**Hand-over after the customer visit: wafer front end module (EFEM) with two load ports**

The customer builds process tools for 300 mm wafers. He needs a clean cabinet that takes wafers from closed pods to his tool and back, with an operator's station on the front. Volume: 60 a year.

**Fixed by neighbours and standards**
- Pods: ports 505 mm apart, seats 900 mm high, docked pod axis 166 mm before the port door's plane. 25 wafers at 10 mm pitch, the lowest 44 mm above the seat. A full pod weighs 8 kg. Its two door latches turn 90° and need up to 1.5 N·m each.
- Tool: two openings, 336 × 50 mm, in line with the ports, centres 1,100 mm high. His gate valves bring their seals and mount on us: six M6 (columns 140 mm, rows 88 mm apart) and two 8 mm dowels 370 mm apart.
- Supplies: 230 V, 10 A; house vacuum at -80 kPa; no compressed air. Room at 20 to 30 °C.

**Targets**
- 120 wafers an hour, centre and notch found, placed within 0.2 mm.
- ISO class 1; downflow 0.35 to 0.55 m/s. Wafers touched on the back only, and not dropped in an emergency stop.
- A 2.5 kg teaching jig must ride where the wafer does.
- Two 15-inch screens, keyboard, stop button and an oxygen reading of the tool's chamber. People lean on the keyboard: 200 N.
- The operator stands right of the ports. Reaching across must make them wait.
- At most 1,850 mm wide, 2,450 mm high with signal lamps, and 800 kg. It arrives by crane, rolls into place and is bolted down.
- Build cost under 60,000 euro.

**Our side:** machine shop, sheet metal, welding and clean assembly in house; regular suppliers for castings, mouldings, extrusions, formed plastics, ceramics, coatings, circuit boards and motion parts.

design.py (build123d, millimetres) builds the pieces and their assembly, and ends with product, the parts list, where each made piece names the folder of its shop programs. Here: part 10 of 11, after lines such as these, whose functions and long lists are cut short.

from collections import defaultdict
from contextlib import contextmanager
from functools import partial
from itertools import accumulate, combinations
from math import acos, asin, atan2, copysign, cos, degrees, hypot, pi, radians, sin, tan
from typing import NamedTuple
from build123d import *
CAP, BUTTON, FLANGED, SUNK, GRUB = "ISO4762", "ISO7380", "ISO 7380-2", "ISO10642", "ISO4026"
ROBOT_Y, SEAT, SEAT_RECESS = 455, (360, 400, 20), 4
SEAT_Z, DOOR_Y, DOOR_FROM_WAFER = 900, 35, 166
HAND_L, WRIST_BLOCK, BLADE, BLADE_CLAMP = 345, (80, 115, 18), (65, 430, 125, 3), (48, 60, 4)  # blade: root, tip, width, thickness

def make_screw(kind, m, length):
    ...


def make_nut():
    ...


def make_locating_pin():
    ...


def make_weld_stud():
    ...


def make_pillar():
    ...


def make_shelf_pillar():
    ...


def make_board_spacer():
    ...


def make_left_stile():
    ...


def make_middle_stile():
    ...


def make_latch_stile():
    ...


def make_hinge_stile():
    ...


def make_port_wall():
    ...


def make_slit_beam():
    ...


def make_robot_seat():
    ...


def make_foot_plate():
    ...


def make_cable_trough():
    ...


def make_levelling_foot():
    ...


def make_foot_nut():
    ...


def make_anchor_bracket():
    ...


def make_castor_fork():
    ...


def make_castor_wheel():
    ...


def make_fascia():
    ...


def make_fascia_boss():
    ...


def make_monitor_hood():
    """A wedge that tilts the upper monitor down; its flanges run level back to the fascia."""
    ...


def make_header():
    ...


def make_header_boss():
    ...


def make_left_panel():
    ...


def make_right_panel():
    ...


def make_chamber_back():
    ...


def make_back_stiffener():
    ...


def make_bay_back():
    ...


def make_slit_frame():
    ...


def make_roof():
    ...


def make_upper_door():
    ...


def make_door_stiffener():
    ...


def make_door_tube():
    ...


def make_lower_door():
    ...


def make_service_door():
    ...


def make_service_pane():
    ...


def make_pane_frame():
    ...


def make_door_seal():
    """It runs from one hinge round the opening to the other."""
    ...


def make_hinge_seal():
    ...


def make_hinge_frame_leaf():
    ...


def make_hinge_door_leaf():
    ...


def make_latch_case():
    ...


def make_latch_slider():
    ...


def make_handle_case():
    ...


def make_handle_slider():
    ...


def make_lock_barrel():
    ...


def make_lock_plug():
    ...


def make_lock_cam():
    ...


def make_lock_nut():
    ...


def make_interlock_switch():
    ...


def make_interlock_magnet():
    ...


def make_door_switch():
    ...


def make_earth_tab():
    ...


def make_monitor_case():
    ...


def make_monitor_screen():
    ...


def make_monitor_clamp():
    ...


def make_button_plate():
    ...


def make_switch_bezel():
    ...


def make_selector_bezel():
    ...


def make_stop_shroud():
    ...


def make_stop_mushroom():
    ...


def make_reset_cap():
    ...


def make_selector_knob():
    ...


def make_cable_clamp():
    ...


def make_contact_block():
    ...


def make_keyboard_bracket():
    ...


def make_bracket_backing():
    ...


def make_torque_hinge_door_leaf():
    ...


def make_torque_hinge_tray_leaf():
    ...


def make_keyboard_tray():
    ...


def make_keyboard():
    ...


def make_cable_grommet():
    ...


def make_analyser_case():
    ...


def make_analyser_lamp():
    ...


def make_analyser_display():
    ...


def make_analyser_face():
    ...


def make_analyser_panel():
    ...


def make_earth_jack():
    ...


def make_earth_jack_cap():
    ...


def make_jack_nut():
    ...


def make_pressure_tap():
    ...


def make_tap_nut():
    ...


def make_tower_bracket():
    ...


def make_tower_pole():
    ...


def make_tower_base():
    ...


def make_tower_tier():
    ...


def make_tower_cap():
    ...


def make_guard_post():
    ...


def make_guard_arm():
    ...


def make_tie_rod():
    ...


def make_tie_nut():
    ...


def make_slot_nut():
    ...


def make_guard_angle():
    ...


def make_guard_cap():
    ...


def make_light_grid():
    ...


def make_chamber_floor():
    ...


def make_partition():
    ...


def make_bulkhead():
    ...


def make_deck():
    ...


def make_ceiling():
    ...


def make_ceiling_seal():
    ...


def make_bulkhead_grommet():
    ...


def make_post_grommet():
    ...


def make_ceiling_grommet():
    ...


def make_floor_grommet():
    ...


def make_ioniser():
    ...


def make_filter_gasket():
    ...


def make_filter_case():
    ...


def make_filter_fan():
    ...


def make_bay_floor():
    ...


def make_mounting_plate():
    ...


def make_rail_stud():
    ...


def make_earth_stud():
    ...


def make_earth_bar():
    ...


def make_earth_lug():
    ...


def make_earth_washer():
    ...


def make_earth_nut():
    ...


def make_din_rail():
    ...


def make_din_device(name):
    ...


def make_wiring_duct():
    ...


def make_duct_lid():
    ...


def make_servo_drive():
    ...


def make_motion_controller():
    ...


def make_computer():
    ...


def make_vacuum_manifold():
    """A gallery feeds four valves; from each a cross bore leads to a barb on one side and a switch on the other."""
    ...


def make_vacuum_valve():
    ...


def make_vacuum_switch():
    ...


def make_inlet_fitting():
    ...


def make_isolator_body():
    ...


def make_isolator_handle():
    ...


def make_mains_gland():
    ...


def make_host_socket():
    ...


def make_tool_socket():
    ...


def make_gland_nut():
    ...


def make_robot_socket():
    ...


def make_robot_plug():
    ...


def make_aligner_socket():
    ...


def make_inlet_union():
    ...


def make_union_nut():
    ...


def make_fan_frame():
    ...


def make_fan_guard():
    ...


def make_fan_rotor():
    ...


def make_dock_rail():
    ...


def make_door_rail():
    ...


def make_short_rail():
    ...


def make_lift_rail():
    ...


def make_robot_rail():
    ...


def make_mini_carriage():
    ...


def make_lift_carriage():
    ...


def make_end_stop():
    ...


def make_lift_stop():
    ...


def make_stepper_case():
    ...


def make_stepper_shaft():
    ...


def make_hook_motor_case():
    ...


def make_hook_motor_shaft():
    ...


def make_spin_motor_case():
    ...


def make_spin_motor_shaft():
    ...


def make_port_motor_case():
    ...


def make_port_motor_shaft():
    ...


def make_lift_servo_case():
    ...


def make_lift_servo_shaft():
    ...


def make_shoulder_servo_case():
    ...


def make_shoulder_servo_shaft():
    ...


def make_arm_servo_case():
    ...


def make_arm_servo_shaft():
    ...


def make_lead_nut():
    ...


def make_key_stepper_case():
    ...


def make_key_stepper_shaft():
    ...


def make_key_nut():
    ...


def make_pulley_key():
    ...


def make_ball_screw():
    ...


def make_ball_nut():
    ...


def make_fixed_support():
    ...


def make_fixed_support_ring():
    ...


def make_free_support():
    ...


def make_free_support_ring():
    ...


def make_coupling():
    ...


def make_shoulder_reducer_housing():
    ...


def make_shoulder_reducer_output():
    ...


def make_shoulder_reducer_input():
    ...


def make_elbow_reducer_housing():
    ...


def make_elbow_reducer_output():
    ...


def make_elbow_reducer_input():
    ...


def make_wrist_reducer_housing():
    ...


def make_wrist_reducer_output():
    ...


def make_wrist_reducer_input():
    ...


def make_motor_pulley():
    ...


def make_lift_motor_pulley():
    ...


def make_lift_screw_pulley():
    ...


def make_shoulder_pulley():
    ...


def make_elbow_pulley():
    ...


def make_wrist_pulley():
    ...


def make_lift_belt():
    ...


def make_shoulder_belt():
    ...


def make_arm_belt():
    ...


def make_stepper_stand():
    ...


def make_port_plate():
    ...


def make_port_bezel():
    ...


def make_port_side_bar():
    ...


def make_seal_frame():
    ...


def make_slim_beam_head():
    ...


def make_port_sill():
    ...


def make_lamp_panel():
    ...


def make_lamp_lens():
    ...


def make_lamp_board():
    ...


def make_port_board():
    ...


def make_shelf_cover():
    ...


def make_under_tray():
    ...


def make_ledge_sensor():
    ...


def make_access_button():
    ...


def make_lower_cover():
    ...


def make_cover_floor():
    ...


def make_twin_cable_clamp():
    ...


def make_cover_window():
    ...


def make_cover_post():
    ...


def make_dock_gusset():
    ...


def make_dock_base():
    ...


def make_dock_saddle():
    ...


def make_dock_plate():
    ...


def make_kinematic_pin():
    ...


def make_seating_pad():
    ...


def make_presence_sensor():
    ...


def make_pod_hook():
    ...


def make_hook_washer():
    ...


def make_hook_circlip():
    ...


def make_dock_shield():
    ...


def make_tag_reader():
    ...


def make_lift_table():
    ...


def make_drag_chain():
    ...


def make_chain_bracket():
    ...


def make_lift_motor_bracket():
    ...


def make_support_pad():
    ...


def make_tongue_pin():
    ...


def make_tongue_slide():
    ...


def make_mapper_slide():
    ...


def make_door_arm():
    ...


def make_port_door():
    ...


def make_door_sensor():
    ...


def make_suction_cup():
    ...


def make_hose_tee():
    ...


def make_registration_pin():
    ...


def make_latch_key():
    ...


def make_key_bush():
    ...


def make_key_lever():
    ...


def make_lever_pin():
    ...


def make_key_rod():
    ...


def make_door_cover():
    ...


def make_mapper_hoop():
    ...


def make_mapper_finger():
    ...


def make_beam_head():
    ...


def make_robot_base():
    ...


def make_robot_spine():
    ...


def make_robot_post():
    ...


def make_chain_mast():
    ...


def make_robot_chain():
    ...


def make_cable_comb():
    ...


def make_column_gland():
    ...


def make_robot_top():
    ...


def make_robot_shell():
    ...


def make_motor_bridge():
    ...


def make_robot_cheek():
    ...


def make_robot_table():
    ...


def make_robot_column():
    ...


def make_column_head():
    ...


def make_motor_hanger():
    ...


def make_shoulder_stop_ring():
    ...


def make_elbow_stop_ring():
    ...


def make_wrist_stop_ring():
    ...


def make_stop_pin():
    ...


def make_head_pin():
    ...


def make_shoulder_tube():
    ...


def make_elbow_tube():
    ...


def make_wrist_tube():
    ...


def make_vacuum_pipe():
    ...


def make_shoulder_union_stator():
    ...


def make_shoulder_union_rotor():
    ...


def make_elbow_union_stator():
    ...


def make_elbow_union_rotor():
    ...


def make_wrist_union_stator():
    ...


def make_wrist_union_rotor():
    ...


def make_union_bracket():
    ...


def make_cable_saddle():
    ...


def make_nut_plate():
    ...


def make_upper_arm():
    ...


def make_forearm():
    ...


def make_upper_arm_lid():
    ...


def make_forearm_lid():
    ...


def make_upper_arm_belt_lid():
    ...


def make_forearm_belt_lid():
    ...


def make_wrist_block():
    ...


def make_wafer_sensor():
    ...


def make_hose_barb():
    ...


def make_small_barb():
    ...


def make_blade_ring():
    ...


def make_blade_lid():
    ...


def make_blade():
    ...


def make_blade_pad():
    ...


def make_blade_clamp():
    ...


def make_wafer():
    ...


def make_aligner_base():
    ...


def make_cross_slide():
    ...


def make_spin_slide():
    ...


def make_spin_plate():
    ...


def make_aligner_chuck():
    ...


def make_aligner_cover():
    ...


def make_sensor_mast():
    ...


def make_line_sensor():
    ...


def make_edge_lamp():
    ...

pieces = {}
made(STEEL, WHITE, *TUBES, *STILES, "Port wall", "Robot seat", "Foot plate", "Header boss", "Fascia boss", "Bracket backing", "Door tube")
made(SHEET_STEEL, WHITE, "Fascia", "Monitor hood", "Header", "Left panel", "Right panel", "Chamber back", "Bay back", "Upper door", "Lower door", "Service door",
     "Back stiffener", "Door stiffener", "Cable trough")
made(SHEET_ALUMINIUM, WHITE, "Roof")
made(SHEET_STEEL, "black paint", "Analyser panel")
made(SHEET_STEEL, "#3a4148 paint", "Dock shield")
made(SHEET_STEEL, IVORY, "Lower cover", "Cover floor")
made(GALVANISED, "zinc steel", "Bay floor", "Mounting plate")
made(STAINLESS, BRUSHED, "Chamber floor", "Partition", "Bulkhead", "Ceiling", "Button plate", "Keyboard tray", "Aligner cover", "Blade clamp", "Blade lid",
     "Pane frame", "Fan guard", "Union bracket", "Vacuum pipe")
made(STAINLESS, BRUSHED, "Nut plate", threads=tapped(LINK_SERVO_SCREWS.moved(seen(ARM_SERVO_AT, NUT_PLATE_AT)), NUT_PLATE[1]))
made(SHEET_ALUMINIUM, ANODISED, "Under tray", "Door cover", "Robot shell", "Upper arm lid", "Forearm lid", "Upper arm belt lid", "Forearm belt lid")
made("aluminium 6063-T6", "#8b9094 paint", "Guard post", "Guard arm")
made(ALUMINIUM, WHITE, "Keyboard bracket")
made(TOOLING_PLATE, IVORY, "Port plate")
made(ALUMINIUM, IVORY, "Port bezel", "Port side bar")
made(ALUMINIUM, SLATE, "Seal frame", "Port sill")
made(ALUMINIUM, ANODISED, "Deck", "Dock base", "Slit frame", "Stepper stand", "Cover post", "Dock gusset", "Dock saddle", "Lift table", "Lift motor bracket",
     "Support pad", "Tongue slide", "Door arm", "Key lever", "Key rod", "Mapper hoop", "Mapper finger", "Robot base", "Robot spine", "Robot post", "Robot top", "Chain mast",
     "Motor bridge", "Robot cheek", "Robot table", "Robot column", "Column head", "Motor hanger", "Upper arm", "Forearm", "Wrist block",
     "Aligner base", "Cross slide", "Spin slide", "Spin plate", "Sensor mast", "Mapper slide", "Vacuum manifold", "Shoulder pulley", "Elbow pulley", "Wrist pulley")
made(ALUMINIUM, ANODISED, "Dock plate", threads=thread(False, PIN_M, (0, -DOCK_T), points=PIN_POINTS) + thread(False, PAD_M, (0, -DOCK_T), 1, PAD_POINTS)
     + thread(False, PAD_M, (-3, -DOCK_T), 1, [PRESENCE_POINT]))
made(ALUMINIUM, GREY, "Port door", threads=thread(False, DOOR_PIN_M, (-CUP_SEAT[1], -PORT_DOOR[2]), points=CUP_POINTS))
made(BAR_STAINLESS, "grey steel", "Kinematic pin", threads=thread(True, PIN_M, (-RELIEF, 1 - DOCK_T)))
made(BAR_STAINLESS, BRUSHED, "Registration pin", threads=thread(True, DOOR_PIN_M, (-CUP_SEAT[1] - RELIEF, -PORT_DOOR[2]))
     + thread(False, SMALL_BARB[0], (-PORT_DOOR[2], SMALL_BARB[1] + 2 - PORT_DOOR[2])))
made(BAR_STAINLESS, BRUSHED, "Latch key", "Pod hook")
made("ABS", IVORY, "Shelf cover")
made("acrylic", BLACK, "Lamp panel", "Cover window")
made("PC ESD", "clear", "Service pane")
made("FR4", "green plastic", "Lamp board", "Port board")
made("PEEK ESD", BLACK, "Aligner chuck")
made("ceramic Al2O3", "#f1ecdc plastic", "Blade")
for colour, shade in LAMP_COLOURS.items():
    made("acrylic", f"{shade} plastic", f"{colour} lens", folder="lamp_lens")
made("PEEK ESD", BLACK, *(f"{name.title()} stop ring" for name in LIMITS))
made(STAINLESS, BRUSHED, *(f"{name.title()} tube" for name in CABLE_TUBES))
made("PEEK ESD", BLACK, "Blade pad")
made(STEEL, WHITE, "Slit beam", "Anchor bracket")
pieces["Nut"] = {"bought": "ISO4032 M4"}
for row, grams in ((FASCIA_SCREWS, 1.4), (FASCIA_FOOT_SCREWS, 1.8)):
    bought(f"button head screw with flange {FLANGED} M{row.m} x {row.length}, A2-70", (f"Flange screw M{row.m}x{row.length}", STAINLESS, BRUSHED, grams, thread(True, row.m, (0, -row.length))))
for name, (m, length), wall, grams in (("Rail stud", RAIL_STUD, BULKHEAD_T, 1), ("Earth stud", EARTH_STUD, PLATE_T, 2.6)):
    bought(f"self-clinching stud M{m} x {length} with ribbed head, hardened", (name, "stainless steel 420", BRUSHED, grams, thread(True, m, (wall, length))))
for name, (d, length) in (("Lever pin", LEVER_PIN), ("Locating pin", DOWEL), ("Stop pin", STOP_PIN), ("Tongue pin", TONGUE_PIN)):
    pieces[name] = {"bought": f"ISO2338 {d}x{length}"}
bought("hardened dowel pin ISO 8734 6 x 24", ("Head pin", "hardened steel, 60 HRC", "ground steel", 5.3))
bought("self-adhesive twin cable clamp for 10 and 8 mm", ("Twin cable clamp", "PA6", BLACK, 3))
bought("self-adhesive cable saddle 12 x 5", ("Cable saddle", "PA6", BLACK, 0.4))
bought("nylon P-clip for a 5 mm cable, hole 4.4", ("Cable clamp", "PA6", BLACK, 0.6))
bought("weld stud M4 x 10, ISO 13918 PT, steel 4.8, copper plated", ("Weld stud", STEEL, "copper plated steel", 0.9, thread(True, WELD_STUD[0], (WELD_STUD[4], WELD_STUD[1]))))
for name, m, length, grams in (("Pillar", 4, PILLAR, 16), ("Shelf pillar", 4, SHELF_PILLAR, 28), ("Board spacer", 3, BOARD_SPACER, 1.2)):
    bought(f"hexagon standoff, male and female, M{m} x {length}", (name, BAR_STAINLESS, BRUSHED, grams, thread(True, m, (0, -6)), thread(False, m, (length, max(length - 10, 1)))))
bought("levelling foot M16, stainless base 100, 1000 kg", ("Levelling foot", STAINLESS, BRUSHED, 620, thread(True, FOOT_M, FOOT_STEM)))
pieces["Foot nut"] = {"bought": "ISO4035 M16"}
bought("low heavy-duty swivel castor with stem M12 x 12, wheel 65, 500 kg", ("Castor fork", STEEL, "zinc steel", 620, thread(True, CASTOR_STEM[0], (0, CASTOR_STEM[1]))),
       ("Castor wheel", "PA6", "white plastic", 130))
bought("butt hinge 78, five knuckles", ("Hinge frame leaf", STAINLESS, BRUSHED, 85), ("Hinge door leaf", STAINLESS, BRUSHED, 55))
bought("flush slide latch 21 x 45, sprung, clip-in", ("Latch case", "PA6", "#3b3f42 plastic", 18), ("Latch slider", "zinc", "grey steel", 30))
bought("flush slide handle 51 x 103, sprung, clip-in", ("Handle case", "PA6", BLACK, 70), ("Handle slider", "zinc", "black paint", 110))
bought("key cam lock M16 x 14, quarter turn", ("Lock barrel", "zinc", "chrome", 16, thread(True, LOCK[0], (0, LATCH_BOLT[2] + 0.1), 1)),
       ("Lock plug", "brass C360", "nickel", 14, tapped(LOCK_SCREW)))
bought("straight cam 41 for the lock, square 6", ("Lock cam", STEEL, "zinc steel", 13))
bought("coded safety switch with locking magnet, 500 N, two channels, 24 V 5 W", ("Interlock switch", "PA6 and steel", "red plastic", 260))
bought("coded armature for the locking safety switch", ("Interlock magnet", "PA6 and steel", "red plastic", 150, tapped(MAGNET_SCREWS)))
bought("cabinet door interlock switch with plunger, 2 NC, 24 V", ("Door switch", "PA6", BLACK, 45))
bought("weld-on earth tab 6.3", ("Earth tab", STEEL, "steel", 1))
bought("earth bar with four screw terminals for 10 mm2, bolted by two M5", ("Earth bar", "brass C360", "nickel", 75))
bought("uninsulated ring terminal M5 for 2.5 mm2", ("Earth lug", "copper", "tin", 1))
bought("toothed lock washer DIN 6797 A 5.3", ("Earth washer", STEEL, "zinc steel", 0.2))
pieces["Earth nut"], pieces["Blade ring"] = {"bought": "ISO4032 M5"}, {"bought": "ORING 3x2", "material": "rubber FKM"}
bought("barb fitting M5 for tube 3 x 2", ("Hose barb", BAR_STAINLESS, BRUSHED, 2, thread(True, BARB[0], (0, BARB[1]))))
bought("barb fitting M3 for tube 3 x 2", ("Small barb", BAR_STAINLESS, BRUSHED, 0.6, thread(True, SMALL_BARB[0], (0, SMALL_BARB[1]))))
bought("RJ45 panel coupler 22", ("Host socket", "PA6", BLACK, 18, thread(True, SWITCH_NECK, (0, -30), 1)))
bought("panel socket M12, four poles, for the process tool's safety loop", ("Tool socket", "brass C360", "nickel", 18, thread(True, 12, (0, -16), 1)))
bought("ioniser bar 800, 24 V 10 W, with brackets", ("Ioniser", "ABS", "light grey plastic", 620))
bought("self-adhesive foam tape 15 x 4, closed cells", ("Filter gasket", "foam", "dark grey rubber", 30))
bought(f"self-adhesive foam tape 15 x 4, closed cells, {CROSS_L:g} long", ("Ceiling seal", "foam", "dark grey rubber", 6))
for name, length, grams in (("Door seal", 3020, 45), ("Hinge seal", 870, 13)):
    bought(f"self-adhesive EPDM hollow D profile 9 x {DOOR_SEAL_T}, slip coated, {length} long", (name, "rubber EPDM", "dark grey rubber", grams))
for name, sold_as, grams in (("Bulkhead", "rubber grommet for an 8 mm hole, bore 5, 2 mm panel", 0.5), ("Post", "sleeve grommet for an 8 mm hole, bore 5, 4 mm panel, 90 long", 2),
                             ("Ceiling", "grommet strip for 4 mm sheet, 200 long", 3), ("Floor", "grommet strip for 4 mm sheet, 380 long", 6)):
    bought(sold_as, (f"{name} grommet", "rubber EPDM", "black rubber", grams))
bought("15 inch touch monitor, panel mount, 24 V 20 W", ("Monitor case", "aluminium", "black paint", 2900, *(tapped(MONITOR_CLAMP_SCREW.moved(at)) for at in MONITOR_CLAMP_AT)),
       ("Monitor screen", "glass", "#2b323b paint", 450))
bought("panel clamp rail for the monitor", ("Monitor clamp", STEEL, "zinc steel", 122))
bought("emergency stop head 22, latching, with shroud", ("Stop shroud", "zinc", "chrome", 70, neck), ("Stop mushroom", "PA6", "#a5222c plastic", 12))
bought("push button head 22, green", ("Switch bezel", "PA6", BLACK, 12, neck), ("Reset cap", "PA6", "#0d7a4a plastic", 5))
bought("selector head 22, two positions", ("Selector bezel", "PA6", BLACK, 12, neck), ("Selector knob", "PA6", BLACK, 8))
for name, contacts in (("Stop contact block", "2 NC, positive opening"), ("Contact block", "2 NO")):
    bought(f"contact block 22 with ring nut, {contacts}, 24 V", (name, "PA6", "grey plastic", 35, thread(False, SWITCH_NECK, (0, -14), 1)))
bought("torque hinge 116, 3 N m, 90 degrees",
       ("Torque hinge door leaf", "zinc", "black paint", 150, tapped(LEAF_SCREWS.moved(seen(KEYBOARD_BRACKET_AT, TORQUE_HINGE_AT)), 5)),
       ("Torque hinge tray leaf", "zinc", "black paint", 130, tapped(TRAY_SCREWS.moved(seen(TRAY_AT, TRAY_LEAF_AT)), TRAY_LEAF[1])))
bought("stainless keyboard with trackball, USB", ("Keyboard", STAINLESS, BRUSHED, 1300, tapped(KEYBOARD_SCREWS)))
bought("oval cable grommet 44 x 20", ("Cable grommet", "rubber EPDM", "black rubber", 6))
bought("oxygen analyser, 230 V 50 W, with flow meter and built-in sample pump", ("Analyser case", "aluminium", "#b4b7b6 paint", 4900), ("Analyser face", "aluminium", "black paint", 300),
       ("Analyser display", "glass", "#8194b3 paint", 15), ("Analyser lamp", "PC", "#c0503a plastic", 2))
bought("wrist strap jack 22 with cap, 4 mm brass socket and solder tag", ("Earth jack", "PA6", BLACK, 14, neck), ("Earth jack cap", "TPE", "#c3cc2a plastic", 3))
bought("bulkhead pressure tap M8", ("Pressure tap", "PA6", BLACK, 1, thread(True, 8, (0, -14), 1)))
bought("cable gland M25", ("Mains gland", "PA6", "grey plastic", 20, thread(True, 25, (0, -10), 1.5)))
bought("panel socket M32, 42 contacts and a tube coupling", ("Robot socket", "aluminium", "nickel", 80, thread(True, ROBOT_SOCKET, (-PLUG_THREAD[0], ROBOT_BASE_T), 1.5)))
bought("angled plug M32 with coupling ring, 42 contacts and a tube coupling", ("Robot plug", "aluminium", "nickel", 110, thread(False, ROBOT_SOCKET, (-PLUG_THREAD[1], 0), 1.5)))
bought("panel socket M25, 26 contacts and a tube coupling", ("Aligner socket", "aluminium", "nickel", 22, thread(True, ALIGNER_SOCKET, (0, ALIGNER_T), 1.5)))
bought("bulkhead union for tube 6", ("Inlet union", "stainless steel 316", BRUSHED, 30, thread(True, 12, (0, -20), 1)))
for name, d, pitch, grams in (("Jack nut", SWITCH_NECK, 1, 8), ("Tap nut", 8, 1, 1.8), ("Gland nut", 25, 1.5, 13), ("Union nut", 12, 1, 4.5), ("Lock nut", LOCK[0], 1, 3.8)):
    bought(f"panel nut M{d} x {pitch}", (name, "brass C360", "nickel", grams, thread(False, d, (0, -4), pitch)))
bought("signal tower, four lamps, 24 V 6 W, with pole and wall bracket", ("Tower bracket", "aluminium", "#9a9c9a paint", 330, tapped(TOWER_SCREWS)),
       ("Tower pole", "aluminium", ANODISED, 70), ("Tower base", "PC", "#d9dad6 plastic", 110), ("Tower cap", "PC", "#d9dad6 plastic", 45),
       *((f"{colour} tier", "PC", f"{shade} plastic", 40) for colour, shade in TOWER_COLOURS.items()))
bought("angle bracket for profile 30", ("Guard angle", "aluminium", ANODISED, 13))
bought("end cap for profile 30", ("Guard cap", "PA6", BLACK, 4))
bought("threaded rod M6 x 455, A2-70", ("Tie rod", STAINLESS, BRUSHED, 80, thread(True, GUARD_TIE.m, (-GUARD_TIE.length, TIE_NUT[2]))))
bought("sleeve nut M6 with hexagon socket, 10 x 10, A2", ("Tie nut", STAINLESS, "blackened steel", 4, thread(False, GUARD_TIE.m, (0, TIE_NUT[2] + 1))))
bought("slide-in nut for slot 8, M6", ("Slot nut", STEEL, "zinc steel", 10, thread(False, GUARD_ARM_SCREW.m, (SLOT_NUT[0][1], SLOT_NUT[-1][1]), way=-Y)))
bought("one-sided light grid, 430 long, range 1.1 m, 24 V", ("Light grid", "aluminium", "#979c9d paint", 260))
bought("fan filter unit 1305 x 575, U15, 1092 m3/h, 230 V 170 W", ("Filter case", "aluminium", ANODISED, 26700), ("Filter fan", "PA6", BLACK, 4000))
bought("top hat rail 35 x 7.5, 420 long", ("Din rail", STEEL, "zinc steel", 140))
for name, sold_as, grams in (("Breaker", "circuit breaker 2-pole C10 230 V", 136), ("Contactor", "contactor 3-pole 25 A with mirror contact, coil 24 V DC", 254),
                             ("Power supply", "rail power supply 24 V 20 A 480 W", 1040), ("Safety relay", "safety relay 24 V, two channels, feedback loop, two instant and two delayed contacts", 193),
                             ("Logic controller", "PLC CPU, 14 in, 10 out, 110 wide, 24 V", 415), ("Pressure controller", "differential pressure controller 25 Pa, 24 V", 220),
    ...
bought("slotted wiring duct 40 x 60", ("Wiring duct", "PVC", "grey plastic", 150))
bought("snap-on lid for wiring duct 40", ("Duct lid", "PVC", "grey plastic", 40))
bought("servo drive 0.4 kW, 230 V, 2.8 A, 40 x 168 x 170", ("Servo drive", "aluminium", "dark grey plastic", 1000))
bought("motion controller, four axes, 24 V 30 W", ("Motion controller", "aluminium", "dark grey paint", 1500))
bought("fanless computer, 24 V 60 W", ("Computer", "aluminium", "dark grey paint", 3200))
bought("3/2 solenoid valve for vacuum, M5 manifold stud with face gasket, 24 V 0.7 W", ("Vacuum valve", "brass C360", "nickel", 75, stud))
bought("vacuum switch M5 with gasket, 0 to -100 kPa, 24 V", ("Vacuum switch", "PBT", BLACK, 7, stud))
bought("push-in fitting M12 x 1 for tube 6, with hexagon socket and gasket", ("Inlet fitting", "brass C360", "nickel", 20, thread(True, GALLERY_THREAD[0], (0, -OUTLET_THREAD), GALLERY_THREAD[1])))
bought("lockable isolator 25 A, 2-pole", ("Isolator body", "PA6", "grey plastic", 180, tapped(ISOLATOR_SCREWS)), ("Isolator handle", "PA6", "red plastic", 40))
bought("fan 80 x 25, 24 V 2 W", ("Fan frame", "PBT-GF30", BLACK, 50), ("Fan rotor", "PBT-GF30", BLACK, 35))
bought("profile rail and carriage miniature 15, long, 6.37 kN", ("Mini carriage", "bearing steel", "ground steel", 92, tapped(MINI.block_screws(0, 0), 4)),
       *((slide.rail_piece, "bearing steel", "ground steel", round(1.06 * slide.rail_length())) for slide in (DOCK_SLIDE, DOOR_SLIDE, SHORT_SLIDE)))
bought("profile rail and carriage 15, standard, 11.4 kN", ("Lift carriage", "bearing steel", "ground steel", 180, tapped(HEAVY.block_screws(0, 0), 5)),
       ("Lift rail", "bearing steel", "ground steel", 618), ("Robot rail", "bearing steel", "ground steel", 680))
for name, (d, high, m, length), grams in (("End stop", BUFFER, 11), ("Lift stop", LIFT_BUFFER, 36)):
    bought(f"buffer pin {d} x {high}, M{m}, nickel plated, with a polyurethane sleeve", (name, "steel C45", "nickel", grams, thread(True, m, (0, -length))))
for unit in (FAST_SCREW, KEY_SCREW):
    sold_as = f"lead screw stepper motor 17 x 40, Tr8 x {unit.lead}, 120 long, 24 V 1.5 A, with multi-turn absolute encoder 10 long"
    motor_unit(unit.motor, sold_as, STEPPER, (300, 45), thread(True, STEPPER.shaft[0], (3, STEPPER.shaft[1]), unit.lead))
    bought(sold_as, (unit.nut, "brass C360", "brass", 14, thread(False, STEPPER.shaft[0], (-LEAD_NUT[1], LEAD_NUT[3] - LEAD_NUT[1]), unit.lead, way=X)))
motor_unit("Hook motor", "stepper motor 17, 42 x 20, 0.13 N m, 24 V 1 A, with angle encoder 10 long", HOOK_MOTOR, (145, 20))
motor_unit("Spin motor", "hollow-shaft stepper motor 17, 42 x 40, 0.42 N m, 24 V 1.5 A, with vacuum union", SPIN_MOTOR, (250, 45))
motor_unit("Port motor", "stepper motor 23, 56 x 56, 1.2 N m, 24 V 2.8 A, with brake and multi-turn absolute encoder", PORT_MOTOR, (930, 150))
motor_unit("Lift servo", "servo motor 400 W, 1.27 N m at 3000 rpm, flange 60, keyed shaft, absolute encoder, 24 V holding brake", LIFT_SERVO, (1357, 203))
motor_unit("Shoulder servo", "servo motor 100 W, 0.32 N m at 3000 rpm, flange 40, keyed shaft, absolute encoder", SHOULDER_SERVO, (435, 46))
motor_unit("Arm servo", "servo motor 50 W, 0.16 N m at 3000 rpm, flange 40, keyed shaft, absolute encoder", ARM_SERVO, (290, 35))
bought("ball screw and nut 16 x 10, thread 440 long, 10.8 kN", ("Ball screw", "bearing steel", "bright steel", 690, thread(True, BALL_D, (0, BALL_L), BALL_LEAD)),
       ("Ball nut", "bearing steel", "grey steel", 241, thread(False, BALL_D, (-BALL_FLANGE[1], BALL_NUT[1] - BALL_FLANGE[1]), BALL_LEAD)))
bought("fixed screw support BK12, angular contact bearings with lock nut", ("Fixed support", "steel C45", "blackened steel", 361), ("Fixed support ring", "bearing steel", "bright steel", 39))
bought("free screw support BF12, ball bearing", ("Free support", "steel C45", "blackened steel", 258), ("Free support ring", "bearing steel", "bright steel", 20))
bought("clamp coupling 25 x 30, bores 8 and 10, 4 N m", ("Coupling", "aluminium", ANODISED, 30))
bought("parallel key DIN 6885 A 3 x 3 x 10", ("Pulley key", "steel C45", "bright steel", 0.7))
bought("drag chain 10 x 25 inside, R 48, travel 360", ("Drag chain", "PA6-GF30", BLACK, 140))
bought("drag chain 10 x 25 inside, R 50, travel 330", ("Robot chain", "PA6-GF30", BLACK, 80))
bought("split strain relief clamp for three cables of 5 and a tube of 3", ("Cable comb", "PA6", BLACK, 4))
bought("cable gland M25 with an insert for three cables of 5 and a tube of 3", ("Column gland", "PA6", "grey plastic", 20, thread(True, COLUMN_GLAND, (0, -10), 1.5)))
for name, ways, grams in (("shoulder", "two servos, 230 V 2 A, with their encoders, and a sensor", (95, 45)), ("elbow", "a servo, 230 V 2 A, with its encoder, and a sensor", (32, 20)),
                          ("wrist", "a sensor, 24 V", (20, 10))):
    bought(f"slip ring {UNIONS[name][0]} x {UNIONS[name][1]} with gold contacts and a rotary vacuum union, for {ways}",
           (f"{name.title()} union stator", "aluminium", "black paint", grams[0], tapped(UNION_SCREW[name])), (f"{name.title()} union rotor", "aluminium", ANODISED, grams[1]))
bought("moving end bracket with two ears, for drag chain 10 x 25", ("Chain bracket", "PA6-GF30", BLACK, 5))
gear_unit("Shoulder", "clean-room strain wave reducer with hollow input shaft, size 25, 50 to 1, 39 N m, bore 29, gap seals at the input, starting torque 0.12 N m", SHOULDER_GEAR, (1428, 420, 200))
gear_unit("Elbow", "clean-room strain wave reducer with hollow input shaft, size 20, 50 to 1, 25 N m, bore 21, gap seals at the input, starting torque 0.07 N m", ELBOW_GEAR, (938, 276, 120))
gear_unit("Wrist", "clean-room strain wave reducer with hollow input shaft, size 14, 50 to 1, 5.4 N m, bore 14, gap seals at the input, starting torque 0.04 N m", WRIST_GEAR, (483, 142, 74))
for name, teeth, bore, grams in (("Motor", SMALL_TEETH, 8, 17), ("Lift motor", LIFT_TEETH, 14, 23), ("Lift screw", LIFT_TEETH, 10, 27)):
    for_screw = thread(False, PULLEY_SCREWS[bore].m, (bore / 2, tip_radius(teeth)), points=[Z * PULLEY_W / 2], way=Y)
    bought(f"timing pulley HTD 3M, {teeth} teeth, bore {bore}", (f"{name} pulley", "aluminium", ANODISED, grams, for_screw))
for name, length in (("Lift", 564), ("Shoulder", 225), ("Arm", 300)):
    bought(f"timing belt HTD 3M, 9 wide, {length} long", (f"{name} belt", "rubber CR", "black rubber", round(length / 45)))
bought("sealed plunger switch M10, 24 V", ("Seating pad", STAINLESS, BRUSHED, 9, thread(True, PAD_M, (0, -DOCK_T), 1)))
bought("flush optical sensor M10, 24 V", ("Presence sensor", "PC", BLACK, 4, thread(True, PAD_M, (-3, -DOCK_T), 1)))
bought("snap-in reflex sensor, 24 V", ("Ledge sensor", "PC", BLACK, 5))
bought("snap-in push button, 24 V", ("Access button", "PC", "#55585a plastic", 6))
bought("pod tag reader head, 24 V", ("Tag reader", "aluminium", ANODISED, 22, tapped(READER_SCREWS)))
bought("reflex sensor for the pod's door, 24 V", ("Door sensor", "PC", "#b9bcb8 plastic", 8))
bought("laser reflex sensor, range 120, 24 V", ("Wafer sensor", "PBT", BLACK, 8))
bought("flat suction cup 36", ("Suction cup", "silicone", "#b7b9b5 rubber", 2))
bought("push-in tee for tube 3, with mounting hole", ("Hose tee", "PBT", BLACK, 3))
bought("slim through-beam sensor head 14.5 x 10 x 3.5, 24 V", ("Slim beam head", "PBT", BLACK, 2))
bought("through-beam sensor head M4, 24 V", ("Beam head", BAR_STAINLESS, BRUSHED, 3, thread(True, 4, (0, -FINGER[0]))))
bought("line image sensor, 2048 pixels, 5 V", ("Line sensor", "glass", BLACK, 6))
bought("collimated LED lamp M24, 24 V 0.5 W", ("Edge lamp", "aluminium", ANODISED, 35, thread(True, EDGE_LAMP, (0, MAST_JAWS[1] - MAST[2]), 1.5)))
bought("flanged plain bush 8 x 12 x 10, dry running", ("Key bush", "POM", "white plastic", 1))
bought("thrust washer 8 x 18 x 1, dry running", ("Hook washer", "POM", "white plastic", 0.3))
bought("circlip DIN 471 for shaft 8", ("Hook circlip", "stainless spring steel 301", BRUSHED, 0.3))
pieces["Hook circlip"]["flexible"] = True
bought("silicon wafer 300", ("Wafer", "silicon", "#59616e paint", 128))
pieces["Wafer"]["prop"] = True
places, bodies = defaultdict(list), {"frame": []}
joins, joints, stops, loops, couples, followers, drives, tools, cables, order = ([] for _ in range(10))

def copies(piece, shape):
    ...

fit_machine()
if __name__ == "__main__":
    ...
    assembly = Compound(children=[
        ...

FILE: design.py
        *copies("Port wall", make_port_wall()),  # Port wall
        *copies("Slit beam", make_slit_beam()),  # Slit beam
        *copies("Left stile", make_left_stile()),  # Left stile
        *copies("Middle stile", make_middle_stile()),  # Middle stile
        *copies("Latch stile", make_latch_stile()),  # Latch stile
        *copies("Hinge stile", make_hinge_stile()),  # Hinge stile
        *copies("Robot seat", make_robot_seat()),  # Robot seat
        *copies("Earth tab", make_earth_tab()),  # Earth tab
        *copies("Foot plate", make_foot_plate()),  # Foot plate
        *copies("Cable trough", make_cable_trough()),  # Cable trough
        *copies("Castor fork", make_castor_fork()),  # Castor fork
        *copies("Castor wheel", make_castor_wheel()),  # Castor wheel
        *copies("Levelling foot", make_levelling_foot()),  # Levelling foot
        *copies("Foot nut", make_foot_nut()),  # Foot nut
        *copies("Anchor bracket", make_anchor_bracket()),  # Anchor bracket
        *copies("Bay floor", make_bay_floor()),  # Bay floor
        *copies("Mounting plate", make_mounting_plate()),  # Mounting plate
        *copies("Earth stud", make_earth_stud()),  # Earth stud
        *copies("Earth bar", make_earth_bar()),  # Earth bar
        *copies("Rail stud", make_rail_stud()),  # Rail stud
        *copies("Earth lug", make_earth_lug()),  # Earth lug
        *copies("Earth washer", make_earth_washer()),  # Earth washer
        *copies("Earth nut", make_earth_nut()),  # Earth nut
        *copies("Floor grommet", make_floor_grommet()),  # Floor grommet
        *copies("Door switch", make_door_switch()),  # Door switch
        *copies("Din rail", make_din_rail()),  # Din rail
        *copies("End clamp", make_din_device("End clamp")),  # End clamp
        *copies("Breaker", make_din_device("Breaker")),  # Breaker
        *copies("Contactor", make_din_device("Contactor")),  # Contactor
        *copies("Power supply", make_din_device("Power supply")),  # Power supply
        *copies("Circuit protector", make_din_device("Circuit protector")),  # Circuit protector
        *copies("Terminal block", make_din_device("Terminal block")),  # Terminal block
        *copies("Earth block", make_din_device("Earth block")),  # Earth block
        *copies("Wiring duct", make_wiring_duct()),  # Wiring duct
        *copies("Duct lid", make_duct_lid()),  # Duct lid
        *copies("Servo drive", make_servo_drive()),  # Servo drive
        *copies("Motion controller", make_motion_controller()),  # Motion controller
        *copies("Computer", make_computer()),  # Computer
        *copies("Vacuum manifold", make_vacuum_manifold()),  # Vacuum manifold
        *copies("Vacuum valve", make_vacuum_valve()),  # Vacuum valve
        *copies("Vacuum switch", make_vacuum_switch()),  # Vacuum switch
        *copies("Inlet fitting", make_inlet_fitting()),  # Inlet fitting
        *copies("Analyser case", make_analyser_case()),  # Analyser case
        *copies("Analyser face", make_analyser_face()),  # Analyser face
        *copies("Analyser display", make_analyser_display()),  # Analyser display
        *copies("Analyser lamp", make_analyser_lamp()),  # Analyser lamp
        *copies("Analyser panel", make_analyser_panel()),  # Analyser panel
        *copies("Partition", make_partition()),  # Partition
        *copies("Chamber floor", make_chamber_floor()),  # Chamber floor
        *copies("Bulkhead", make_bulkhead()),  # Bulkhead
        *copies("Bulkhead grommet", make_bulkhead_grommet()),  # Bulkhead grommet
        *copies("Safety relay", make_din_device("Safety relay")),  # Safety relay
        *copies("Logic controller", make_din_device("Logic controller")),  # Logic controller
        *copies("Pressure controller", make_din_device("Pressure controller")),  # Pressure controller
        *copies("Stepper drive", make_din_device("Stepper drive")),  # Stepper drive
        *copies("Aligner controller", make_din_device("Aligner controller")),  # Aligner controller
        *copies("Deck", make_deck()),  # Deck
        *copies("Locating pin", make_locating_pin()),  # Locating pin
        *copies("Aligner base", make_aligner_base()),  # Aligner base
        *copies("Aligner socket", make_aligner_socket()),  # Aligner socket
        *copies("Short rail", make_short_rail()),  # Short rail
        *copies("Mini carriage", make_mini_carriage()),  # Mini carriage
        *copies("End stop", make_end_stop()),  # End stop
        *copies("Cross slide", make_cross_slide()),  # Cross slide
        *copies("Lead nut", make_lead_nut()),  # Lead nut
        *copies("Key stepper case", make_key_stepper_case()),  # Key stepper case
        *copies("Key stepper shaft", make_key_stepper_shaft()),  # Key stepper shaft
        *copies("Key nut", make_key_nut()),  # Key nut
        *copies("Stepper stand", make_stepper_stand()),  # Stepper stand
        *copies("Stepper case", make_stepper_case()),  # Stepper case
        *copies("Stepper shaft", make_stepper_shaft()),  # Stepper shaft
        *copies("Spin slide", make_spin_slide()),  # Spin slide
        *copies("Pillar", make_pillar()),  # Pillar
        *copies("Spin plate", make_spin_plate()),  # Spin plate
        *copies("Spin motor case", make_spin_motor_case()),  # Spin motor case
        *copies("Spin motor shaft", make_spin_motor_shaft()),  # Spin motor shaft
        *copies("Aligner chuck", make_aligner_chuck()),  # Aligner chuck
        *copies("Sensor mast", make_sensor_mast()),  # Sensor mast
        *copies("Line sensor", make_line_sensor()),  # Line sensor
        *copies("Edge lamp", make_edge_lamp()),  # Edge lamp
        *copies("Aligner cover", make_aligner_cover()),  # Aligner cover
        *copies("Robot spine", make_robot_spine()),  # Robot spine
        *copies("Robot rail", make_robot_rail()),  # Robot rail
        *copies("Lift carriage", make_lift_carriage()),  # Lift carriage
        *copies("Lift stop", make_lift_stop()),  # Lift stop
        *copies("Robot table", make_robot_table()),  # Robot table
        *copies("Robot cheek", make_robot_cheek()),  # Robot cheek
        *copies("Ball screw", make_ball_screw()),  # Ball screw
        *copies("Pulley key", make_pulley_key()),  # Pulley key
        *copies("Ball nut", make_ball_nut()),  # Ball nut
        *copies("Fixed support", make_fixed_support()),  # Fixed support
        *copies("Fixed support ring", make_fixed_support_ring()),  # Fixed support ring
        *copies("Lift screw pulley", make_lift_screw_pulley()),  # Lift screw pulley
        *copies("Free support", make_free_support()),  # Free support
        *copies("Free support ring", make_free_support_ring()),  # Free support ring
        *copies("Robot column", make_robot_column()),  # Robot column
        *copies("Column gland", make_column_gland()),  # Column gland
        *copies("Chain mast", make_chain_mast()),  # Chain mast
        *copies("Robot chain", make_robot_chain()),  # Robot chain
        *copies("Cable comb", make_cable_comb()),  # Cable comb
        *copies("Robot base", make_robot_base()),  # Robot base
        *copies("Robot socket", make_robot_socket()),  # Robot socket
        *copies("Robot plug", make_robot_plug()),  # Robot plug
        *copies("Fan frame", make_fan_frame()),  # Fan frame
        *copies("Fan rotor", make_fan_rotor()),  # Fan rotor
        *copies("Fan guard", make_fan_guard()),  # Fan guard
        *copies("Motor bridge", make_motor_bridge()),  # Motor bridge
        *copies("Lift servo case", make_lift_servo_case()),  # Lift servo case
        *copies("Lift servo shaft", make_lift_servo_shaft()),  # Lift servo shaft
        *copies("Lift motor pulley", make_lift_motor_pulley()),  # Lift motor pulley
        *copies("Lift belt", make_lift_belt()),  # Lift belt
        *copies("Robot post", make_robot_post()),  # Robot post
        *copies("Robot top", make_robot_top()),  # Robot top
        *copies("Robot shell", make_robot_shell()),  # Robot shell
        *copies("Column head", make_column_head()),  # Column head
        *copies("Motor hanger", make_motor_hanger()),  # Motor hanger
        *copies("Shoulder reducer housing", make_shoulder_reducer_housing()),  # Shoulder reducer housing
        *copies("Shoulder reducer output", make_shoulder_reducer_output()),  # Shoulder reducer output
        *copies("Shoulder reducer input", make_shoulder_reducer_input()),  # Shoulder reducer input
        *copies("Shoulder pulley", make_shoulder_pulley()),  # Shoulder pulley
        *copies("Shoulder servo case", make_shoulder_servo_case()),  # Shoulder servo case
        *copies("Shoulder servo shaft", make_shoulder_servo_shaft()),  # Shoulder servo shaft
        *copies("Motor pulley", make_motor_pulley()),  # Motor pulley
        *copies("Shoulder belt", make_shoulder_belt()),  # Shoulder belt
        *copies("Upper arm", make_upper_arm()),  # Upper arm
        *copies("Elbow reducer housing", make_elbow_reducer_housing()),  # Elbow reducer housing
        *copies("Elbow reducer output", make_elbow_reducer_output()),  # Elbow reducer output
        *copies("Elbow reducer input", make_elbow_reducer_input()),  # Elbow reducer input
        *copies("Elbow pulley", make_elbow_pulley()),  # Elbow pulley
        *copies("Arm servo case", make_arm_servo_case()),  # Arm servo case
        *copies("Arm servo shaft", make_arm_servo_shaft()),  # Arm servo shaft
        *copies("Arm belt", make_arm_belt()),  # Arm belt
        *copies("Nut plate", make_nut_plate()),  # Nut plate
        *copies("Upper arm belt lid", make_upper_arm_belt_lid()),  # Upper arm belt lid
        *copies("Upper arm lid", make_upper_arm_lid()),  # Upper arm lid
        *copies("Forearm", make_forearm()),  # Forearm
        *copies("Wrist reducer housing", make_wrist_reducer_housing()),  # Wrist reducer housing
        *copies("Wrist reducer output", make_wrist_reducer_output()),  # Wrist reducer output
        *copies("Wrist reducer input", make_wrist_reducer_input()),  # Wrist reducer input
        *copies("Wrist pulley", make_wrist_pulley()),  # Wrist pulley
        *copies("Forearm belt lid", make_forearm_belt_lid()),  # Forearm belt lid
        *copies("Forearm lid", make_forearm_lid()),  # Forearm lid
        *copies("Wrist block", make_wrist_block()),  # Wrist block
        *copies("Shoulder tube", make_shoulder_tube()),  # Shoulder tube
        *copies("Elbow tube", make_elbow_tube()),  # Elbow tube
        *copies("Wrist tube", make_wrist_tube()),  # Wrist tube
        *copies("Vacuum pipe", make_vacuum_pipe()),  # Vacuum pipe
        *copies("Union bracket", make_union_bracket()),  # Union bracket
        *copies("Shoulder union stator", make_shoulder_union_stator()),  # Shoulder union stator
        *copies("Shoulder union rotor", make_shoulder_union_rotor()),  # Shoulder union rotor
        *copies("Elbow union stator", make_elbow_union_stator()),  # Elbow union stator
        *copies("Elbow union rotor", make_elbow_union_rotor()),  # Elbow union rotor
        *copies("Wrist union stator", make_wrist_union_stator()),  # Wrist union stator
        *copies("Wrist union rotor", make_wrist_union_rotor()),  # Wrist union rotor
        *copies("Cable saddle", make_cable_saddle()),  # Cable saddle
        *copies("Shoulder stop ring", make_shoulder_stop_ring()),  # Shoulder stop ring
        *copies("Elbow stop ring", make_elbow_stop_ring()),  # Elbow stop ring
        *copies("Wrist stop ring", make_wrist_stop_ring()),  # Wrist stop ring
        *copies("Stop pin", make_stop_pin()),  # Stop pin
        *copies("Head pin", make_head_pin()),  # Head pin
        *copies("Wafer sensor", make_wafer_sensor()),  # Wafer sensor
        *copies("Hose barb", make_hose_barb()),  # Hose barb
        *copies("Small barb", make_small_barb()),  # Small barb
        *copies("Blade ring", make_blade_ring()),  # Blade ring
        *copies("Blade", make_blade()),  # Blade
        *copies("Blade pad", make_blade_pad()),  # Blade pad
        *copies("Blade lid", make_blade_lid()),  # Blade lid
        *copies("Blade clamp", make_blade_clamp()),  # Blade clamp
        *copies("Wafer", make_wafer()),  # Wafer
        *copies("Ceiling", make_ceiling()),  # Ceiling
        *copies("Ceiling grommet", make_ceiling_grommet()),  # Ceiling grommet
        *copies("Ioniser", make_ioniser()),  # Ioniser
        *copies("Filter gasket", make_filter_gasket()),  # Filter gasket
        *copies("Ceiling seal", make_ceiling_seal()),  # Ceiling seal
        *copies("Filter case", make_filter_case()),  # Filter case
        *copies("Filter fan", make_filter_fan()),  # Filter fan
        *copies("Port plate", make_port_plate()),  # Port plate
        *copies("Board spacer", make_board_spacer()),  # Board spacer
        *copies("Lamp board", make_lamp_board()),  # Lamp board
        *copies("Port board", make_port_board()),  # Port board
        *copies("Port bezel", make_port_bezel()),  # Port bezel
        *copies("Lamp panel", make_lamp_panel()),  # Lamp panel
        *copies("Yellow lens", make_lamp_lens()),  # Yellow lens
        *copies("Green lens", make_lamp_lens()),  # Green lens
        *copies("Blue lens", make_lamp_lens()),  # Blue lens
        *copies("Amber lens", make_lamp_lens()),  # Amber lens
        *copies("Red lens", make_lamp_lens()),  # Red lens
        *copies("Port side bar", make_port_side_bar()),  # Port side bar
        *copies("Seal frame", make_seal_frame()),  # Seal frame
        *copies("Port sill", make_port_sill()),  # Port sill
        *copies("Lift rail", make_lift_rail()),  # Lift rail
        *copies("Lift table", make_lift_table()),  # Lift table
        *copies("Door rail", make_door_rail()),  # Door rail
        *copies("Tongue slide", make_tongue_slide()),  # Tongue slide
        *copies("Tongue pin", make_tongue_pin()),  # Tongue pin
        *copies("Mapper slide", make_mapper_slide()),  # Mapper slide
        *copies("Support pad", make_support_pad()),  # Support pad
        *copies("Coupling", make_coupling()),  # Coupling
        *copies("Lift motor bracket", make_lift_motor_bracket()),  # Lift motor bracket
        *copies("Port motor case", make_port_motor_case()),  # Port motor case
        *copies("Port motor shaft", make_port_motor_shaft()),  # Port motor shaft
        *copies("Mapper hoop", make_mapper_hoop()),  # Mapper hoop
        *copies("Mapper finger", make_mapper_finger()),  # Mapper finger
        *copies("Beam head", make_beam_head()),  # Beam head
        *copies("Port door", make_port_door()),  # Port door
        *copies("Key bush", make_key_bush()),  # Key bush
        *copies("Suction cup", make_suction_cup()),  # Suction cup
        *copies("Hose tee", make_hose_tee()),  # Hose tee
        *copies("Slim beam head", make_slim_beam_head()),  # Slim beam head
        *copies("Registration pin", make_registration_pin()),  # Registration pin
        *copies("Door sensor", make_door_sensor()),  # Door sensor
        *copies("Latch key", make_latch_key()),  # Latch key
        *copies("Key lever", make_key_lever()),  # Key lever
        *copies("Lever pin", make_lever_pin()),  # Lever pin
        *copies("Key rod", make_key_rod()),  # Key rod
        *copies("Door cover", make_door_cover()),  # Door cover
        *copies("Door arm", make_door_arm()),  # Door arm
        *copies("Dock gusset", make_dock_gusset()),  # Dock gusset
        *copies("Drag chain", make_drag_chain()),  # Drag chain
        *copies("Chain bracket", make_chain_bracket()),  # Chain bracket
        *copies("Dock base", make_dock_base()),  # Dock base
        *copies("Dock rail", make_dock_rail()),  # Dock rail
        *copies("Dock saddle", make_dock_saddle()),  # Dock saddle
        *copies("Hook motor case", make_hook_motor_case()),  # Hook motor case
        *copies("Hook motor shaft", make_hook_motor_shaft()),  # Hook motor shaft
        *copies("Dock shield", make_dock_shield()),  # Dock shield
        *copies("Tag reader", make_tag_reader()),  # Tag reader
        *copies("Shelf pillar", make_shelf_pillar()),  # Shelf pillar
        *copies("Shelf cover", make_shelf_cover()),  # Shelf cover
        *copies("Under tray", make_under_tray()),  # Under tray
        *copies("Ledge sensor", make_ledge_sensor()),  # Ledge sensor
        *copies("Access button", make_access_button()),  # Access button
        *copies("Dock plate", make_dock_plate()),  # Dock plate
        *copies("Kinematic pin", make_kinematic_pin()),  # Kinematic pin
        *copies("Seating pad", make_seating_pad()),  # Seating pad
        *copies("Presence sensor", make_presence_sensor()),  # Presence sensor
        *copies("Pod hook", make_pod_hook()),  # Pod hook
        *copies("Hook washer", make_hook_washer()),  # Hook washer
        *copies("Hook circlip", make_hook_circlip()),  # Hook circlip
        *copies("Cover post", make_cover_post()),  # Cover post
        *copies("Lower cover", make_lower_cover()),  # Lower cover
        *copies("Cover floor", make_cover_floor()),  # Cover floor
        *copies("Twin cable clamp", make_twin_cable_clamp()),  # Twin cable clamp
        *copies("Cover window", make_cover_window()),  # Cover window
        *copies("Lower door", make_lower_door()),  # Lower door
        *copies("Hinge door leaf", make_hinge_door_leaf()),  # Hinge door leaf
        *copies("Hinge frame leaf", make_hinge_frame_leaf()),  # Hinge frame leaf
        *copies("Latch case", make_latch_case()),  # Latch case
        *copies("Latch slider", make_latch_slider()),  # Latch slider
        *copies("Upper door", make_upper_door()),  # Upper door
        *copies("Weld stud", make_weld_stud()),  # Weld stud
        *copies("Cable clamp", make_cable_clamp()),  # Cable clamp
        *copies("Button plate", make_button_plate()),  # Button plate
        *copies("Nut", make_nut()),  # Nut
        *copies("Stop shroud", make_stop_shroud()),  # Stop shroud
        *copies("Stop mushroom", make_stop_mushroom()),  # Stop mushroom
        *copies("Stop contact block", make_contact_block()),  # Stop contact block
        *copies("Contact block", make_contact_block()),  # Contact block
        *copies("Switch bezel", make_switch_bezel()),  # Switch bezel
        *copies("Reset cap", make_reset_cap()),  # Reset cap
        *copies("Selector bezel", make_selector_bezel()),  # Selector bezel
        *copies("Selector knob", make_selector_knob()),  # Selector knob
        *copies("Monitor case", make_monitor_case()),  # Monitor case
        *copies("Monitor screen", make_monitor_screen()),  # Monitor screen
        *copies("Monitor clamp", make_monitor_clamp()),  # Monitor clamp
        *copies("Cable grommet", make_cable_grommet()),  # Cable grommet
        *copies("Torque hinge tray leaf", make_torque_hinge_tray_leaf()),  # Torque hinge tray leaf
        *copies("Torque hinge door leaf", make_torque_hinge_door_leaf()),  # Torque hinge door leaf
        *copies("Keyboard bracket", make_keyboard_bracket()),  # Keyboard bracket
        *copies("Bracket backing", make_bracket_backing()),  # Bracket backing
        *copies("Keyboard tray", make_keyboard_tray()),  # Keyboard tray
        *copies("Keyboard", make_keyboard()),  # Keyboard
        *copies("Handle case", make_handle_case()),  # Handle case
        *copies("Handle slider", make_handle_slider()),  # Handle slider
        *copies("Lock barrel", make_lock_barrel()),  # Lock barrel
        *copies("Lock plug", make_lock_plug()),  # Lock plug
        *copies("Lock cam", make_lock_cam()),  # Lock cam
        *copies("Lock nut", make_lock_nut()),  # Lock nut
        *copies("Interlock switch", make_interlock_switch()),  # Interlock switch
        *copies("Left panel", make_left_panel()),  # Left panel
        *copies("Service door", make_service_door()),  # Service door
        *copies("Service pane", make_service_pane()),  # Service pane
        *copies("Pane frame", make_pane_frame()),  # Pane frame
        *copies("Door seal", make_door_seal()),  # Door seal
        *copies("Hinge seal", make_hinge_seal()),  # Hinge seal
        *copies("Interlock magnet", make_interlock_magnet()),  # Interlock magnet
        *copies("Header", make_header()),  # Header
        *copies("Header boss", make_header_boss()),  # Header boss
        *copies("Fascia boss", make_fascia_boss()),  # Fascia boss
        *copies("Earth jack", make_earth_jack()),  # Earth jack
        *copies("Earth jack cap", make_earth_jack_cap()),  # Earth jack cap
        *copies("Jack nut", make_jack_nut()),  # Jack nut
        *copies("Pressure tap", make_pressure_tap()),  # Pressure tap
        *copies("Tap nut", make_tap_nut()),  # Tap nut
        *copies("Fascia", make_fascia()),  # Fascia
        *copies("Monitor hood", make_monitor_hood()),  # Monitor hood
        *copies("Tower bracket", make_tower_bracket()),  # Tower bracket
        *copies("Tower pole", make_tower_pole()),  # Tower pole
        *copies("Tower base", make_tower_base()),  # Tower base
        *copies("Blue tier", make_tower_tier()),  # Blue tier
        *copies("Green tier", make_tower_tier()),  # Green tier
        *copies("Amber tier", make_tower_tier()),  # Amber tier
        *copies("Red tier", make_tower_tier()),  # Red tier
        *copies("Tower cap", make_tower_cap()),  # Tower cap
        *copies("Chamber back", make_chamber_back()),  # Chamber back
        *copies("Back stiffener", make_back_stiffener()),  # Back stiffener
        *copies("Door stiffener", make_door_stiffener()),  # Door stiffener
        *copies("Door tube", make_door_tube()),  # Door tube
        *copies("Slit frame", make_slit_frame()),  # Slit frame
        *copies("Bay back", make_bay_back()),  # Bay back
        *copies("Isolator body", make_isolator_body()),  # Isolator body
        *copies("Isolator handle", make_isolator_handle()),  # Isolator handle
        *copies("Mains gland", make_mains_gland()),  # Mains gland
        *copies("Gland nut", make_gland_nut()),  # Gland nut
        *copies("Host socket", make_host_socket()),  # Host socket
        *copies("Tool socket", make_tool_socket()),  # Tool socket
        *copies("Inlet union", make_inlet_union()),  # Inlet union
        *copies("Union nut", make_union_nut()),  # Union nut
        *copies("Right panel", make_right_panel()),  # Right panel
        *copies("Roof", make_roof()),  # Roof
        *copies("Guard angle", make_guard_angle()),  # Guard angle
        *copies("Guard arm", make_guard_arm()),  # Guard arm
        *copies("Tie rod", make_tie_rod()),  # Tie rod
        *copies("Tie nut", make_tie_nut()),  # Tie nut
        *copies("Slot nut", make_slot_nut()),  # Slot nut
        *copies("Guard post", make_guard_post()),  # Guard post
        *copies("Light grid", make_light_grid()),  # Light grid
        *copies("Guard cap", make_guard_cap()),  # Guard cap
        *copies("Post grommet", make_post_grommet()),  # Post grommet
        *copies("Button screw M3x6", make_screw(BUTTON, 3, 6)),  # Button screw M3x6
        *copies("Button screw M3x8", make_screw(BUTTON, 3, 8)),  # Button screw M3x8
        *copies("Button screw M3x10", make_screw(BUTTON, 3, 10)),  # Button screw M3x10
        *copies("Button screw M3x12", make_screw(BUTTON, 3, 12)),  # Button screw M3x12
        *copies("Button screw M4x6", make_screw(BUTTON, 4, 6)),  # Button screw M4x6
        *copies("Button screw M4x8", make_screw(BUTTON, 4, 8)),  # Button screw M4x8
        *copies("Button screw M4x10", make_screw(BUTTON, 4, 10)),  # Button screw M4x10
        *copies("Button screw M4x12", make_screw(BUTTON, 4, 12)),  # Button screw M4x12
        *copies("Button screw M4x16", make_screw(BUTTON, 4, 16)),  # Button screw M4x16
        *copies("Button screw M5x10", make_screw(BUTTON, 5, 10)),  # Button screw M5x10
        *copies("Button screw M5x25", make_screw(BUTTON, 5, 25)),  # Button screw M5x25
        *copies("Button screw M6x12", make_screw(BUTTON, 6, 12)),  # Button screw M6x12
        *copies("Button screw M6x16", make_screw(BUTTON, 6, 16)),  # Button screw M6x16
        *copies("Cap screw M3x8", make_screw(CAP, 3, 8)),  # Cap screw M3x8
        *copies("Cap screw M3x10", make_screw(CAP, 3, 10)),  # Cap screw M3x10
        *copies("Cap screw M3x12", make_screw(CAP, 3, 12)),  # Cap screw M3x12
        *copies("Cap screw M3x14", make_screw(CAP, 3, 14)),  # Cap screw M3x14
        *copies("Cap screw M3x16", make_screw(CAP, 3, 16)),  # Cap screw M3x16
        *copies("Cap screw M3x20", make_screw(CAP, 3, 20)),  # Cap screw M3x20
        *copies("Cap screw M3x30", make_screw(CAP, 3, 30)),  # Cap screw M3x30
        *copies("Cap screw M4x10", make_screw(CAP, 4, 10)),  # Cap screw M4x10
        *copies("Cap screw M4x12", make_screw(CAP, 4, 12)),  # Cap screw M4x12
        *copies("Cap screw M4x14", make_screw(CAP, 4, 14)),  # Cap screw M4x14
        *copies("Cap screw M4x16", make_screw(CAP, 4, 16)),  # Cap screw M4x16
        *copies("Cap screw M4x20", make_screw(CAP, 4, 20)),  # Cap screw M4x20
        *copies("Cap screw M4x30", make_screw(CAP, 4, 30)),  # Cap screw M4x30
        *copies("Cap screw M4x35", make_screw(CAP, 4, 35)),  # Cap screw M4x35
        *copies("Cap screw M5x16", make_screw(CAP, 5, 16)),  # Cap screw M5x16
        *copies("Cap screw M5x20", make_screw(CAP, 5, 20)),  # Cap screw M5x20
        *copies("Cap screw M5x25", make_screw(CAP, 5, 25)),  # Cap screw M5x25
        *copies("Cap screw M6x25", make_screw(CAP, 6, 25)),  # Cap screw M6x25
        *copies("Cap screw M6x45", make_screw(CAP, 6, 45)),  # Cap screw M6x45
        *copies("Cap screw M6x55", make_screw(CAP, 6, 55)),  # Cap screw M6x55
        *copies("Cap screw M8x25", make_screw(CAP, 8, 25)),  # Cap screw M8x25
        *copies("Cap screw M8x30", make_screw(CAP, 8, 30)),  # Cap screw M8x30
        *copies("Countersunk screw M4x8", make_screw(SUNK, 4, 8)),  # Countersunk screw M4x8
        *copies("Countersunk screw M4x20", make_screw(SUNK, 4, 20)),  # Countersunk screw M4x20
        *copies("Countersunk screw M5x20", make_screw(SUNK, 5, 20)),  # Countersunk screw M5x20
        *copies("Flange screw M4x8", make_screw(FLANGED, 4, 8)),  # Flange screw M4x8
        *copies("Flange screw M4x12", make_screw(FLANGED, 4, 12)),  # Flange screw M4x12
        *copies("Set screw M3x4", make_screw(GRUB, 3, 4)),  # Set screw M3x4
        *copies("Set screw M3x8", make_screw(GRUB, 3, 8)),  # Set screw M3x8
        *copies("Set screw M4x6", make_screw(GRUB, 4, 6)),  # Set screw M4x6
    ])
    in_pod = DOOR_Y - DOOR_FROM_WAFER + HAND_L - ROBOT_Y
    product = {
        "name": "Wafer front end module with two load ports",
        "yearly": 60,

        "pieces": pieces, "bodies": bodies, "joins": joins, "joints": joints, "stops": stops, "loops": loops, "couples": couples,
        "followers": followers, "drives": drives, "tools": tools, "order": order,
        "carries": [{"on": [tool["on"]], "newtons": round(9.81 * tool["payload_kg"], 1)} for tool in tools],
